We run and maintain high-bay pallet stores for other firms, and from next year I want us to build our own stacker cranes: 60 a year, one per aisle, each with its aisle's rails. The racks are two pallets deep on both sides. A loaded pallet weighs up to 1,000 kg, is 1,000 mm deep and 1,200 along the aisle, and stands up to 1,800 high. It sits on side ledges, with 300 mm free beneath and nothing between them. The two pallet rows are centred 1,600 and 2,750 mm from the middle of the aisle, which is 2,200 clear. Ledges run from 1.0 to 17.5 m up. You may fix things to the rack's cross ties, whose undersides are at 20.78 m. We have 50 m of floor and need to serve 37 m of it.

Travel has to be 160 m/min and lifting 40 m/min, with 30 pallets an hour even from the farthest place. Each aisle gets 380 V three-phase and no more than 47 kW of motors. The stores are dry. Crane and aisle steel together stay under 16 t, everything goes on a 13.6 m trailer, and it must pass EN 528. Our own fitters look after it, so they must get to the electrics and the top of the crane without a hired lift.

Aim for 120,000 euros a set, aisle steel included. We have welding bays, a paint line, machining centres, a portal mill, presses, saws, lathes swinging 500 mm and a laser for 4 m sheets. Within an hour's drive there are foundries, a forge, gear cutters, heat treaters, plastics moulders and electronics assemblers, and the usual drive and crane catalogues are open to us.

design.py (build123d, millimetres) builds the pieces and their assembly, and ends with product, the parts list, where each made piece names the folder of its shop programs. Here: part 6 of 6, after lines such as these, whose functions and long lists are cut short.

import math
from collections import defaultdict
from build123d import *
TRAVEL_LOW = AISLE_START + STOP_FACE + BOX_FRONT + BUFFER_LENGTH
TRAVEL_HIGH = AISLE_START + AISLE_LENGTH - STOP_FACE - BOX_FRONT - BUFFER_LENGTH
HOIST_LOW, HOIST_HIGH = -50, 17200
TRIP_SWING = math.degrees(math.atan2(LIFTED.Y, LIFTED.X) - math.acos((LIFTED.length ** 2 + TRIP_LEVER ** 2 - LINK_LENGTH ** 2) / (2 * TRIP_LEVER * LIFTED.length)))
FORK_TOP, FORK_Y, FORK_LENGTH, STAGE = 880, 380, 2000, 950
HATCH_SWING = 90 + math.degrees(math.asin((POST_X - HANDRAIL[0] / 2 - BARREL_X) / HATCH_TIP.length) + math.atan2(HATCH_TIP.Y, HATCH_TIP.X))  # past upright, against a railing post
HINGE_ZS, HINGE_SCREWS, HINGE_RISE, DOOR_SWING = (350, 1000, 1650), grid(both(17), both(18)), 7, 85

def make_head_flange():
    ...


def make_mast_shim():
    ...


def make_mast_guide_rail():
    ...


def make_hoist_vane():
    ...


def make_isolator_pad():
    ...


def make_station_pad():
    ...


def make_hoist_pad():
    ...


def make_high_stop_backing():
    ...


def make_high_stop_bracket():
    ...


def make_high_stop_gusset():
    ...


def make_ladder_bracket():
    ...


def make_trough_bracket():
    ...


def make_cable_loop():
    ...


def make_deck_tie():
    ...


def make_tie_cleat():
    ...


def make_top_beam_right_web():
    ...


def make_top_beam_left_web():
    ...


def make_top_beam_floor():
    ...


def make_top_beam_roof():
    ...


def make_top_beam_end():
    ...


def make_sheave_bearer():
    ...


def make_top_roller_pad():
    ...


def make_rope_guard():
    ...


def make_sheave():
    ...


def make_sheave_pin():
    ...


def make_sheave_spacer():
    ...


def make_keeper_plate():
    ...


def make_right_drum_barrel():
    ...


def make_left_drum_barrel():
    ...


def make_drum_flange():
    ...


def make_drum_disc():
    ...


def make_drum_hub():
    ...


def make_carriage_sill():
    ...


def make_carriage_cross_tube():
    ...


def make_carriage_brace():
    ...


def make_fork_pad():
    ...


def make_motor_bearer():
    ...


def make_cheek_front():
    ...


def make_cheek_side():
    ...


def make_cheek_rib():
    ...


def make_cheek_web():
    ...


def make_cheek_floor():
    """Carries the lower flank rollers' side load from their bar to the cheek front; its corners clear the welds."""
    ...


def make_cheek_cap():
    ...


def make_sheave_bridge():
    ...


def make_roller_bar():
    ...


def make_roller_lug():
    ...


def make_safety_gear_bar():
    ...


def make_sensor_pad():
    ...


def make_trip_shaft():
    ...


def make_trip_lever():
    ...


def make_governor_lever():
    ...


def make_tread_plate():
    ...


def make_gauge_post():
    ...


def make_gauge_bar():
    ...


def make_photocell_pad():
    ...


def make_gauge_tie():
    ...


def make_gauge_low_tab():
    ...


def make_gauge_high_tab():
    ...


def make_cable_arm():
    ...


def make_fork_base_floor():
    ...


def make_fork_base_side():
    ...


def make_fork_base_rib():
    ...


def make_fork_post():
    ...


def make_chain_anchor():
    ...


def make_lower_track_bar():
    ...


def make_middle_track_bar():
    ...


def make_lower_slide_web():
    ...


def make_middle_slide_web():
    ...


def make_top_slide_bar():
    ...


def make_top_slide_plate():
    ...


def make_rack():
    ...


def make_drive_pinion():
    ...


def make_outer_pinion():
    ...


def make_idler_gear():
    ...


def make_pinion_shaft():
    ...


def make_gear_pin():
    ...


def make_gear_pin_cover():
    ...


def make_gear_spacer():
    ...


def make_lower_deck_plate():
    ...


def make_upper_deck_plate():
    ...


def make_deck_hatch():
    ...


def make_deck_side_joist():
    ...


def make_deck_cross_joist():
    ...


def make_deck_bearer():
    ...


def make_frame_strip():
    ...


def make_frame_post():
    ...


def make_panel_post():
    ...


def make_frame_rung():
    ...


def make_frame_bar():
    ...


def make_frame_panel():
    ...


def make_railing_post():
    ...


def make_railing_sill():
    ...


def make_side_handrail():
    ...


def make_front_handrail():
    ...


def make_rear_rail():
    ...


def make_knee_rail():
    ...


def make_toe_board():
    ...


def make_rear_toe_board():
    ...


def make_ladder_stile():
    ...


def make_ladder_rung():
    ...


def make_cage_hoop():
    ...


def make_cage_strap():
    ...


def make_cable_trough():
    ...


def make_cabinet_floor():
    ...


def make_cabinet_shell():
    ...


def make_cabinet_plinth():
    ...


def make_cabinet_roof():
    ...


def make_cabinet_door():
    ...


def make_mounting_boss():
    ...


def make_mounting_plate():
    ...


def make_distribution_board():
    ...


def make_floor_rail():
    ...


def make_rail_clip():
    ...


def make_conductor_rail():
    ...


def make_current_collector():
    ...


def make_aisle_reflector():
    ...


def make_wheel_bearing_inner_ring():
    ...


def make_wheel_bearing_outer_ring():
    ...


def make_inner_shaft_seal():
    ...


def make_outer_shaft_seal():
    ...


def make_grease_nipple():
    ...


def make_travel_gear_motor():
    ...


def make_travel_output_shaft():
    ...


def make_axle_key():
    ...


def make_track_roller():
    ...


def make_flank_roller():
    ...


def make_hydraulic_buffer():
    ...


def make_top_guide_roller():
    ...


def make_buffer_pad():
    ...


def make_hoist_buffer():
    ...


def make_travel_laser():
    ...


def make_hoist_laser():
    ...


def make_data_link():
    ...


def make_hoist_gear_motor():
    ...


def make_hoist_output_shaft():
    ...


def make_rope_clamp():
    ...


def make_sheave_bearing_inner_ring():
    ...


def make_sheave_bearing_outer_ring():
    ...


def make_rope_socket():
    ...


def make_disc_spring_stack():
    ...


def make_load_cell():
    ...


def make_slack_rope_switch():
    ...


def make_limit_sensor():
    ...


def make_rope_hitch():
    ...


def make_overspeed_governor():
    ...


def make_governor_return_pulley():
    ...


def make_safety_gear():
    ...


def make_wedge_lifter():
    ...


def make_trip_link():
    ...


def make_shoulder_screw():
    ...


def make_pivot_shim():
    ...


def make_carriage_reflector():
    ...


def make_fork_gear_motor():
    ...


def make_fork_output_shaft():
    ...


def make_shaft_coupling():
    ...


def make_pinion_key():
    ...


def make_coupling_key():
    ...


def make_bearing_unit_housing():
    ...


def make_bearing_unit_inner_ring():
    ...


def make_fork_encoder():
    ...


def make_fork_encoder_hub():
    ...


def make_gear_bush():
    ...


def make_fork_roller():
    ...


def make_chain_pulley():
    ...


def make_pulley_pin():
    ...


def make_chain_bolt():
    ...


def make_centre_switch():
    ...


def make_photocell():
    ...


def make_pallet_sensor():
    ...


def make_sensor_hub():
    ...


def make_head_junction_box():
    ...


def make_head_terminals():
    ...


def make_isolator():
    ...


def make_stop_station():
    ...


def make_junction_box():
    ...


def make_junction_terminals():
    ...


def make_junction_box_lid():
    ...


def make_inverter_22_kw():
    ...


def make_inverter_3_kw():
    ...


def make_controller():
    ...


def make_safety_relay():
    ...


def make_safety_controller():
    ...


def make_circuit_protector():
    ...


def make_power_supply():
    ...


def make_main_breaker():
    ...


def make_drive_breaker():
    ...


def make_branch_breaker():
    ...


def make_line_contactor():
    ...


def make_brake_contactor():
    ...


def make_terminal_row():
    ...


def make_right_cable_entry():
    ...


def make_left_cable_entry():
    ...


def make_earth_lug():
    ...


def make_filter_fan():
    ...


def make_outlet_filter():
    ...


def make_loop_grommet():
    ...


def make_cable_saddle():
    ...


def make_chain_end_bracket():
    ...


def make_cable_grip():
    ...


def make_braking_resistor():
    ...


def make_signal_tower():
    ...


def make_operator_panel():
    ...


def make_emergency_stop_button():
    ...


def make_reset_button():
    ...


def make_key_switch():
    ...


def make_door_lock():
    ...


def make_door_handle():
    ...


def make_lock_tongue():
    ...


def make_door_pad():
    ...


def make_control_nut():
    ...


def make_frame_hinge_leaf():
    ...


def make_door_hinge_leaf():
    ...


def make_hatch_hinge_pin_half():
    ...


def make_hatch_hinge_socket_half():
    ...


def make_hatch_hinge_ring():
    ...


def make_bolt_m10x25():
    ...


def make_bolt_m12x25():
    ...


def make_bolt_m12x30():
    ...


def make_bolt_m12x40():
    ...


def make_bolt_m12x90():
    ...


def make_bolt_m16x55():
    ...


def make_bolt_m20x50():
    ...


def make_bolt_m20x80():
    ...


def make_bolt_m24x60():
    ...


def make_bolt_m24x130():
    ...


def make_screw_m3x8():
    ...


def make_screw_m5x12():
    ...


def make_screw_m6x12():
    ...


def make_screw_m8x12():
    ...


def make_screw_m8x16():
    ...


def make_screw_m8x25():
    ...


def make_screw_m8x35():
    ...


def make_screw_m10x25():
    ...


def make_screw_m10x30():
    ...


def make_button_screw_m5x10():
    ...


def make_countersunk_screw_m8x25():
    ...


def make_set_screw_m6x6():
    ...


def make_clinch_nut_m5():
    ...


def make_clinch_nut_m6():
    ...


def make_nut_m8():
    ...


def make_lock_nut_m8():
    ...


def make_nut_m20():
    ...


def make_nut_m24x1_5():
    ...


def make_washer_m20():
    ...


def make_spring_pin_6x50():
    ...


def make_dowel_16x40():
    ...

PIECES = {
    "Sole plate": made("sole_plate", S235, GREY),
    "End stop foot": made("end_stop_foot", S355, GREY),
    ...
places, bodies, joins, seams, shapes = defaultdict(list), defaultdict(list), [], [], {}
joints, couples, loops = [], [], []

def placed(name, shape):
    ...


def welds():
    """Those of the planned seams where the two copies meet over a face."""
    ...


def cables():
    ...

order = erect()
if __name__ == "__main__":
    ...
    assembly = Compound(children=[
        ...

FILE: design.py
        *placed("Head flange", make_head_flange()),  # Head flange
        *placed("Mast shim", make_mast_shim()),  # Mast shim
        *placed("Mast guide rail", make_mast_guide_rail()),  # Mast guide rail
        *placed("Hoist vane", make_hoist_vane()),  # Hoist vane
        *placed("Isolator pad", make_isolator_pad()),  # Isolator pad
        *placed("Station pad", make_station_pad()),  # Station pad
        *placed("Hoist pad", make_hoist_pad()),  # Hoist pad
        *placed("High stop backing", make_high_stop_backing()),  # High stop backing
        *placed("High stop bracket", make_high_stop_bracket()),  # High stop bracket
        *placed("High stop gusset", make_high_stop_gusset()),  # High stop gusset
        *placed("Ladder bracket", make_ladder_bracket()),  # Ladder bracket
        *placed("Trough bracket", make_trough_bracket()),  # Trough bracket
        *placed("Cable loop", make_cable_loop()),  # Cable loop
        *placed("Deck tie", make_deck_tie()),  # Deck tie
        *placed("Tie cleat", make_tie_cleat()),  # Tie cleat
        *placed("Top beam right web", make_top_beam_right_web()),  # Top beam right web
        *placed("Top beam left web", make_top_beam_left_web()),  # Top beam left web
        *placed("Top beam floor", make_top_beam_floor()),  # Top beam floor
        *placed("Top beam roof", make_top_beam_roof()),  # Top beam roof
        *placed("Top beam end", make_top_beam_end()),  # Top beam end
        *placed("Sheave bearer", make_sheave_bearer()),  # Sheave bearer
        *placed("Top roller pad", make_top_roller_pad()),  # Top roller pad
        *placed("Rope guard", make_rope_guard()),  # Rope guard
        *placed("Sheave", make_sheave()),  # Sheave
        *placed("Sheave pin", make_sheave_pin()),  # Sheave pin
        *placed("Sheave spacer", make_sheave_spacer()),  # Sheave spacer
        *placed("Keeper plate", make_keeper_plate()),  # Keeper plate
        *placed("Right drum barrel", make_right_drum_barrel()),  # Right drum barrel
        *placed("Left drum barrel", make_left_drum_barrel()),  # Left drum barrel
        *placed("Drum flange", make_drum_flange()),  # Drum flange
        *placed("Drum disc", make_drum_disc()),  # Drum disc
        *placed("Drum hub", make_drum_hub()),  # Drum hub
        *placed("Carriage sill", make_carriage_sill()),  # Carriage sill
        *placed("Carriage cross tube", make_carriage_cross_tube()),  # Carriage cross tube
        *placed("Carriage brace", make_carriage_brace()),  # Carriage brace
        *placed("Fork pad", make_fork_pad()),  # Fork pad
        *placed("Motor bearer", make_motor_bearer()),  # Motor bearer
        *placed("Cheek front", make_cheek_front()),  # Cheek front
        *placed("Cheek side", make_cheek_side()),  # Cheek side
        *placed("Cheek rib", make_cheek_rib()),  # Cheek rib
        *placed("Cheek web", make_cheek_web()),  # Cheek web
        *placed("Cheek floor", make_cheek_floor()),  # Cheek floor
        *placed("Cheek cap", make_cheek_cap()),  # Cheek cap
        *placed("Sheave bridge", make_sheave_bridge()),  # Sheave bridge
        *placed("Roller bar", make_roller_bar()),  # Roller bar
        *placed("Roller lug", make_roller_lug()),  # Roller lug
        *placed("Safety gear bar", make_safety_gear_bar()),  # Safety gear bar
        *placed("Sensor pad", make_sensor_pad()),  # Sensor pad
        *placed("Trip shaft", make_trip_shaft()),  # Trip shaft
        *placed("Trip lever", make_trip_lever()),  # Trip lever
        *placed("Governor lever", make_governor_lever()),  # Governor lever
        *placed("Tread plate", make_tread_plate()),  # Tread plate
        *placed("Gauge post", make_gauge_post()),  # Gauge post
        *placed("Gauge bar", make_gauge_bar()),  # Gauge bar
        *placed("Photocell pad", make_photocell_pad()),  # Photocell pad
        *placed("Gauge tie", make_gauge_tie()),  # Gauge tie
        *placed("Gauge low tab", make_gauge_low_tab()),  # Gauge low tab
        *placed("Gauge high tab", make_gauge_high_tab()),  # Gauge high tab
        *placed("Cable arm", make_cable_arm()),  # Cable arm
        *placed("Fork base floor", make_fork_base_floor()),  # Fork base floor
        *placed("Fork base side", make_fork_base_side()),  # Fork base side
        *placed("Fork base rib", make_fork_base_rib()),  # Fork base rib
        *placed("Fork post", make_fork_post()),  # Fork post
        *placed("Chain anchor", make_chain_anchor()),  # Chain anchor
        *placed("Lower track bar", make_lower_track_bar()),  # Lower track bar
        *placed("Middle track bar", make_middle_track_bar()),  # Middle track bar
        *placed("Lower slide web", make_lower_slide_web()),  # Lower slide web
        *placed("Middle slide web", make_middle_slide_web()),  # Middle slide web
        *placed("Top slide bar", make_top_slide_bar()),  # Top slide bar
        *placed("Top slide plate", make_top_slide_plate()),  # Top slide plate
        *placed("Rack", make_rack()),  # Rack
        *placed("Drive pinion", make_drive_pinion()),  # Drive pinion
        *placed("Outer pinion", make_outer_pinion()),  # Outer pinion
        *placed("Idler gear", make_idler_gear()),  # Idler gear
        *placed("Pinion shaft", make_pinion_shaft()),  # Pinion shaft
        *placed("Gear pin", make_gear_pin()),  # Gear pin
        *placed("Gear pin cover", make_gear_pin_cover()),  # Gear pin cover
        *placed("Gear spacer", make_gear_spacer()),  # Gear spacer
        *placed("Lower deck plate", make_lower_deck_plate()),  # Lower deck plate
        *placed("Upper deck plate", make_upper_deck_plate()),  # Upper deck plate
        *placed("Deck hatch", make_deck_hatch()),  # Deck hatch
        *placed("Deck side joist", make_deck_side_joist()),  # Deck side joist
        *placed("Deck cross joist", make_deck_cross_joist()),  # Deck cross joist
        *placed("Deck bearer", make_deck_bearer()),  # Deck bearer
        *placed("Frame strip", make_frame_strip()),  # Frame strip
        *placed("Frame post", make_frame_post()),  # Frame post
        *placed("Panel post", make_panel_post()),  # Panel post
        *placed("Frame rung", make_frame_rung()),  # Frame rung
        *placed("Frame bar", make_frame_bar()),  # Frame bar
        *placed("Frame panel", make_frame_panel()),  # Frame panel
        *placed("Railing post", make_railing_post()),  # Railing post
        *placed("Railing sill", make_railing_sill()),  # Railing sill
        *placed("Side handrail", make_side_handrail()),  # Side handrail
        *placed("Front handrail", make_front_handrail()),  # Front handrail
        *placed("Rear rail", make_rear_rail()),  # Rear rail
        *placed("Knee rail", make_knee_rail()),  # Knee rail
        *placed("Toe board", make_toe_board()),  # Toe board
        *placed("Rear toe board", make_rear_toe_board()),  # Rear toe board
        *placed("Ladder stile", make_ladder_stile()),  # Ladder stile
        *placed("Ladder rung", make_ladder_rung()),  # Ladder rung
        *placed("Cage hoop", make_cage_hoop()),  # Cage hoop
        *placed("Cage strap", make_cage_strap()),  # Cage strap
        *placed("Cable trough", make_cable_trough()),  # Cable trough
        *placed("Cabinet floor", make_cabinet_floor()),  # Cabinet floor
        *placed("Cabinet shell", make_cabinet_shell()),  # Cabinet shell
        *placed("Cabinet plinth", make_cabinet_plinth()),  # Cabinet plinth
        *placed("Cabinet roof", make_cabinet_roof()),  # Cabinet roof
        *placed("Cabinet door", make_cabinet_door()),  # Cabinet door
        *placed("Mounting boss", make_mounting_boss()),  # Mounting boss
        *placed("Mounting plate", make_mounting_plate()),  # Mounting plate
        *placed("Distribution board", make_distribution_board()),  # Distribution board
        *placed("Floor rail", make_floor_rail()),  # Floor rail
        *placed("Rail clip", make_rail_clip()),  # Rail clip
        *placed("Conductor rail", make_conductor_rail()),  # Conductor rail
        *placed("Current collector", make_current_collector()),  # Current collector
        *placed("Aisle reflector", make_aisle_reflector()),  # Aisle reflector
        *placed("Wheel bearing inner ring", make_wheel_bearing_inner_ring()),  # Wheel bearing inner ring
        *placed("Wheel bearing outer ring", make_wheel_bearing_outer_ring()),  # Wheel bearing outer ring
        *placed("Inner shaft seal", make_inner_shaft_seal()),  # Inner shaft seal
        *placed("Outer shaft seal", make_outer_shaft_seal()),  # Outer shaft seal
        *placed("Grease nipple", make_grease_nipple()),  # Grease nipple
        *placed("Travel gear motor", make_travel_gear_motor()),  # Travel gear motor
        *placed("Travel output shaft", make_travel_output_shaft()),  # Travel output shaft
        *placed("Axle key", make_axle_key()),  # Axle key
        *placed("Track roller", make_track_roller()),  # Track roller
        *placed("Flank roller", make_flank_roller()),  # Flank roller
        *placed("Hydraulic buffer", make_hydraulic_buffer()),  # Hydraulic buffer
        *placed("Top guide roller", make_top_guide_roller()),  # Top guide roller
        *placed("Buffer pad", make_buffer_pad()),  # Buffer pad
        *placed("Hoist buffer", make_hoist_buffer()),  # Hoist buffer
        *placed("Travel laser", make_travel_laser()),  # Travel laser
        *placed("Hoist laser", make_hoist_laser()),  # Hoist laser
        *placed("Data link", make_data_link()),  # Data link
        *placed("Hoist gear motor", make_hoist_gear_motor()),  # Hoist gear motor
        *placed("Hoist output shaft", make_hoist_output_shaft()),  # Hoist output shaft
        *placed("Rope clamp", make_rope_clamp()),  # Rope clamp
        *placed("Sheave bearing inner ring", make_sheave_bearing_inner_ring()),  # Sheave bearing inner ring
        *placed("Sheave bearing outer ring", make_sheave_bearing_outer_ring()),  # Sheave bearing outer ring
        *placed("Rope socket", make_rope_socket()),  # Rope socket
        *placed("Disc spring stack", make_disc_spring_stack()),  # Disc spring stack
        *placed("Load cell", make_load_cell()),  # Load cell
        *placed("Slack rope switch", make_slack_rope_switch()),  # Slack rope switch
        *placed("Limit sensor", make_limit_sensor()),  # Limit sensor
        *placed("Rope hitch", make_rope_hitch()),  # Rope hitch
        *placed("Overspeed governor", make_overspeed_governor()),  # Overspeed governor
        *placed("Governor return pulley", make_governor_return_pulley()),  # Governor return pulley
        *placed("Safety gear", make_safety_gear()),  # Safety gear
        *placed("Wedge lifter", make_wedge_lifter()),  # Wedge lifter
        *placed("Trip link", make_trip_link()),  # Trip link
        *placed("Shoulder screw", make_shoulder_screw()),  # Shoulder screw
        *placed("Pivot shim", make_pivot_shim()),  # Pivot shim
        *placed("Carriage reflector", make_carriage_reflector()),  # Carriage reflector
        *placed("Fork gear motor", make_fork_gear_motor()),  # Fork gear motor
        *placed("Fork output shaft", make_fork_output_shaft()),  # Fork output shaft
        *placed("Shaft coupling", make_shaft_coupling()),  # Shaft coupling
        *placed("Pinion key", make_pinion_key()),  # Pinion key
        *placed("Coupling key", make_coupling_key()),  # Coupling key
        *placed("Bearing unit housing", make_bearing_unit_housing()),  # Bearing unit housing
        *placed("Bearing unit inner ring", make_bearing_unit_inner_ring()),  # Bearing unit inner ring
        *placed("Fork encoder", make_fork_encoder()),  # Fork encoder
        *placed("Fork encoder hub", make_fork_encoder_hub()),  # Fork encoder hub
        *placed("Gear bush", make_gear_bush()),  # Gear bush
        *placed("Fork roller", make_fork_roller()),  # Fork roller
        *placed("Chain pulley", make_chain_pulley()),  # Chain pulley
        *placed("Pulley pin", make_pulley_pin()),  # Pulley pin
        *placed("Chain bolt", make_chain_bolt()),  # Chain bolt
        *placed("Centre switch", make_centre_switch()),  # Centre switch
        *placed("Photocell", make_photocell()),  # Photocell
        *placed("Pallet sensor", make_pallet_sensor()),  # Pallet sensor
        *placed("Sensor hub", make_sensor_hub()),  # Sensor hub
        *placed("Head junction box", make_head_junction_box()),  # Head junction box

        *placed("Head terminals", make_head_terminals()),  # Head terminals
        *placed("Isolator", make_isolator()),  # Isolator
        *placed("Stop station", make_stop_station()),  # Stop station
        *placed("Junction box", make_junction_box()),  # Junction box
        *placed("Junction terminals", make_junction_terminals()),  # Junction terminals
        *placed("Junction box lid", make_junction_box_lid()),  # Junction box lid
        *placed("Inverter 22 kW", make_inverter_22_kw()),  # Inverter 22 kW
        *placed("Inverter 3 kW", make_inverter_3_kw()),  # Inverter 3 kW
        *placed("Controller", make_controller()),  # Controller
        *placed("Safety relay", make_safety_relay()),  # Safety relay
        *placed("Safety controller", make_safety_controller()),  # Safety controller
        *placed("Circuit protector", make_circuit_protector()),  # Circuit protector
        *placed("Power supply", make_power_supply()),  # Power supply
        *placed("Main breaker", make_main_breaker()),  # Main breaker
        *placed("Drive breaker", make_drive_breaker()),  # Drive breaker
        *placed("Branch breaker", make_branch_breaker()),  # Branch breaker
        *placed("Line contactor", make_line_contactor()),  # Line contactor
        *placed("Brake contactor", make_brake_contactor()),  # Brake contactor
        *placed("Terminal row", make_terminal_row()),  # Terminal row
        *placed("Right cable entry", make_right_cable_entry()),  # Right cable entry
        *placed("Left cable entry", make_left_cable_entry()),  # Left cable entry
        *placed("Earth lug", make_earth_lug()),  # Earth lug
        *placed("Filter fan", make_filter_fan()),  # Filter fan
        *placed("Outlet filter", make_outlet_filter()),  # Outlet filter
        *placed("Loop grommet", make_loop_grommet()),  # Loop grommet
        *placed("Cable saddle", make_cable_saddle()),  # Cable saddle
        *placed("Chain end bracket", make_chain_end_bracket()),  # Chain end bracket
        *placed("Cable grip", make_cable_grip()),  # Cable grip
        *placed("Braking resistor", make_braking_resistor()),  # Braking resistor
        *placed("Signal tower", make_signal_tower()),  # Signal tower
        *placed("Operator panel", make_operator_panel()),  # Operator panel
        *placed("Emergency stop button", make_emergency_stop_button()),  # Emergency stop button
        *placed("Reset button", make_reset_button()),  # Reset button
        *placed("Key switch", make_key_switch()),  # Key switch
        *placed("Door lock", make_door_lock()),  # Door lock
        *placed("Door handle", make_door_handle()),  # Door handle
        *placed("Lock tongue", make_lock_tongue()),  # Lock tongue
        *placed("Door pad", make_door_pad()),  # Door pad
        *placed("Control nut", make_control_nut()),  # Control nut
        *placed("Frame hinge leaf", make_frame_hinge_leaf()),  # Frame hinge leaf
        *placed("Door hinge leaf", make_door_hinge_leaf()),  # Door hinge leaf
        *placed("Hatch hinge pin half", make_hatch_hinge_pin_half()),  # Hatch hinge pin half
        *placed("Hatch hinge socket half", make_hatch_hinge_socket_half()),  # Hatch hinge socket half
        *placed("Hatch hinge ring", make_hatch_hinge_ring()),  # Hatch hinge ring
        *placed("Bolt M10x25", make_bolt_m10x25()),  # Bolt M10x25
        *placed("Bolt M12x25", make_bolt_m12x25()),  # Bolt M12x25
        *placed("Bolt M12x30", make_bolt_m12x30()),  # Bolt M12x30
        *placed("Bolt M12x40", make_bolt_m12x40()),  # Bolt M12x40
        *placed("Bolt M12x90", make_bolt_m12x90()),  # Bolt M12x90
        *placed("Bolt M16x55", make_bolt_m16x55()),  # Bolt M16x55
        *placed("Bolt M20x50", make_bolt_m20x50()),  # Bolt M20x50
        *placed("Bolt M20x80", make_bolt_m20x80()),  # Bolt M20x80
        *placed("Bolt M24x60", make_bolt_m24x60()),  # Bolt M24x60
        *placed("Bolt M24x130", make_bolt_m24x130()),  # Bolt M24x130
        *placed("Screw M3x8", make_screw_m3x8()),  # Screw M3x8
        *placed("Screw M5x12", make_screw_m5x12()),  # Screw M5x12
        *placed("Screw M6x12", make_screw_m6x12()),  # Screw M6x12
        *placed("Screw M8x12", make_screw_m8x12()),  # Screw M8x12
        *placed("Screw M8x16", make_screw_m8x16()),  # Screw M8x16
        *placed("Screw M8x25", make_screw_m8x25()),  # Screw M8x25
        *placed("Screw M8x35", make_screw_m8x35()),  # Screw M8x35
        *placed("Screw M10x25", make_screw_m10x25()),  # Screw M10x25
        *placed("Screw M10x30", make_screw_m10x30()),  # Screw M10x30
        *placed("Button screw M5x10", make_button_screw_m5x10()),  # Button screw M5x10
        *placed("Countersunk screw M8x25", make_countersunk_screw_m8x25()),  # Countersunk screw M8x25
        *placed("Set screw M6x6", make_set_screw_m6x6()),  # Set screw M6x6
        *placed("Clinch nut M5", make_clinch_nut_m5()),  # Clinch nut M5
        *placed("Clinch nut M6", make_clinch_nut_m6()),  # Clinch nut M6
        *placed("Nut M8", make_nut_m8()),  # Nut M8
        *placed("Lock nut M8", make_lock_nut_m8()),  # Lock nut M8
        *placed("Nut M20", make_nut_m20()),  # Nut M20
        *placed("Nut M24x1.5", make_nut_m24x1_5()),  # Nut M24x1.5
        *placed("Washer M20", make_washer_m20()),  # Washer M20
        *placed("Spring pin 6x50", make_spring_pin_6x50()),  # Spring pin 6x50
        *placed("Dowel 16x40", make_dowel_16x40()),  # Dowel 16x40
    ])

    product = {
        "name": "Twin-mast pallet stacker crane",
        "yearly": 60,
        "pieces": PIECES,
        "bodies": dict(bodies),
        "joins": joins + welds(),
        "joints": joints,
        "couples": couples,
        "loops": loops,
        # Hoist, fork, trip shaft and door meet several stops at once; one of each is named
        "stops": [
            {"joint": "travel", "at": TRAVEL_LOW, "between": ["Hydraulic buffer-2", "End stop plate-2"]},
            {"joint": "travel", "at": TRAVEL_HIGH, "between": ["Hydraulic buffer-1", "End stop plate-1"]},
            {"joint": "hoist", "at": HOIST_LOW, "between": ["Carriage cross tube-1", "Hoist buffer-1"]},
            {"joint": "hoist", "at": HOIST_HIGH, "between": ["Cheek cap-1", "Buffer pad-1"]},
            {"joint": "fork", "at": STAGE, "between": ["Chain anchor-3", "Fork post-3"]},
            {"joint": "fork", "at": -STAGE, "between": ["Chain anchor-3", "Fork post-4"]},
            {"joint": "fork top stage", "at": STAGE, "between": ["Chain anchor-10", "Chain anchor-6"]},
            {"joint": "fork top stage", "at": -STAGE, "between": ["Chain anchor-10", "Chain anchor-7"]},
            *[{"joint": "trip shaft", "at": swing, "between": ["Wedge lifter-1", "Safety gear-1"]} for swing in (0, TRIP_SWING)],
            {"joint": "hatch", "at": 0, "between": ["Deck hatch-1", "Upper deck plate-1"]},
            {"joint": "hatch", "at": HATCH_SWING, "between": ["Deck hatch-1", "Railing post-2"]},
            {"joint": "door", "at": 0, "between": ["Door pad-1", "Cabinet shell-1"]},
            {"joint": "door", "at": DOOR_SWING, "between": ["Door hinge leaf-1", "Frame hinge leaf-1"]},
        ],
        "drives": [
            # 144 N m x 14 x 0.95 on a wheel of 490; speeding up at 0.5 m/s2 with the load on top asks a grip of 0.16, so the rail is kept dry
            {"joint": "travel", "by": ["Travel gear motor-1", "Travel output shaft-1"], "rated": 7800, "peak": 11700, "speed": 2670, "brake": True},
            # 144 N m x 26.3 x 0.91 on drums of 460, reeved 2:1
            {"joint": "hoist", "by": ["Hoist gear motor-1", "Hoist output shaft-1"], "rated": 30000, "peak": 45000, "speed": 667, "brake": True},
            # 20 N m x 15 x 0.95 on pinions of 100; the top slide runs three times as far and as fast
            {"joint": "fork", "by": ["Fork gear motor-1", "Fork output shaft-1"], "rated": 5700, "peak": 8000, "speed": 500, "brake": True},
        ],
        # Both arms share the payload; the tool point lies on the far one
        "tools": [{"on": "Top slide plate-1", "at": [0, FORK_Y, FORK_TOP], "payload_kg": 1000}],
        # Supply rails
        #   380 V, three phases, 100 A: conductor rail, collector, supply cable 4G25, padlockable isolator, main breaker, two line contactors in series,
        #     then a breaker of 63 A for each large inverter, and one of 16 A each for the small inverter and the brakes
        #   24 V, 20 A: the power supply, behind the main breaker and a breaker of 16 A; then the circuit protector, with a channel of 2 or 3 A each for
        #     controller with panel and tower, safety controller, safety relay with the contactor coils, optics, filter fan, mast head and carriage
        #   24 V, 2 A on the carriage: travelling cable, junction box, sensor hub; behind the distribution board's fuse of 0.5 A
        #   earth: the fourth pole, to the earth bar; from there a wire each to shell, door and bottom beam, and a core in each motor and travelling cable
        # Loads and inputs
        #   travel motor, hoist motor: 43 A, 65 A peak; an inverter 22 kW each; motor cables 4G10
        #   fork motor: 6.5 A, 10 A peak; inverter 3 kW; terminal row, screened cores of the travelling cable, junction box, fork motor cable
        #   braking resistor: a section for each inverter's chopper; lowering the full load gives 16 kW for 26 s in 72, or 5.8 kW in the 7 kW section
        #   the three brakes: spring-applied; a brake contactor each, on a controller output; brake cables, the fork's in its motor cable
        #   the three motor encoders: their inverter's encoder input; encoder cables, the fork's through the travelling cable
        #   travel laser, hoist laser, data link: the controller's SSI and bus ports; optic cables, terminal row, control loom
        #   filter fan: 24 V from the control loom, at the terminal row; its own lead
        #   fork encoder, pallet sensors, hoist vane sensor, safety gear switches, carriage stop station: the sensor hub, on the safe fieldbus of the travelling cable
        #   load cells, slack rope switches, upper limit sensor: head junction box, mast head cable, safety loom
        #   travel vane sensors, lower limit sensor, governor switch, stop stations on the masts: a cable each, terminal row, safety loom
        #   stop button, reset button, key switch, the resistor's cut-out: a lead each to the safety controller
        # Safety controller; its safety relay takes the torque off the inverters and drops line and brake contactors
        #   any stop button, the switches of governor and safety gears, the resistor's cut-out: everything stops
        #   long vanes: it checks the encoders' speed against the lasers' and the braking ramp, to 30 m/min in travel and 6 m/min in hoisting
        #   a final limit bars only the way on, a slack rope only lowering, and 1150 kg on the forks (both load cells summed) only lifting;
        #     with the key switch turned, the drive may creep back
        "cables": cables(),
        "order": order,
        "show": [
            {"move": {"fork": 550}, "seconds": 0.8}, {"move": {"hoist": 120}, "seconds": 0.3}, {"move": {"fork": 0}, "seconds": 0.8},
            {"move": {"travel": 6000, "hoist": 8700}, "seconds": 2},
            {"move": {"fork": -940}, "seconds": 1}, {"move": {"hoist": 8580}, "seconds": 0.3}, {"move": {"fork": 0}, "seconds": 0.8},
            {"move": {"travel": 0, "hoist": 0}, "seconds": 2},
        ],
        "carries": [{"on": ["Top slide plate-1", "Top slide plate-2"], "newtons": 9810}],
        # The dowel holes are reamed through both pieces at the trial assembly; the programs ream each piece alone
        "tolerances": {"together": [["Foot flange", "Head flange"], ["Foot flange", "Beam top plate"], ["Wheel box back", "Beam end plate"]]},
        "stands": False,
        # Floor anchors hold these, and the rack's cross ties the top rails; both belong to the building and are left out
        "mounted": [f"{name}-{k + 1}" for name in ("Sole plate", "Vane foot", "Top rail", "Conductor rail", "Aisle reflector") for k in range(len(places[name]))],
        # The mass is an estimate: 9560 kg of crane and 3700 kg of rails, sole plates, vanes and end stops.
        "spec": {"grams": 13260000, "volts": 380, "watts": 47000},
    }
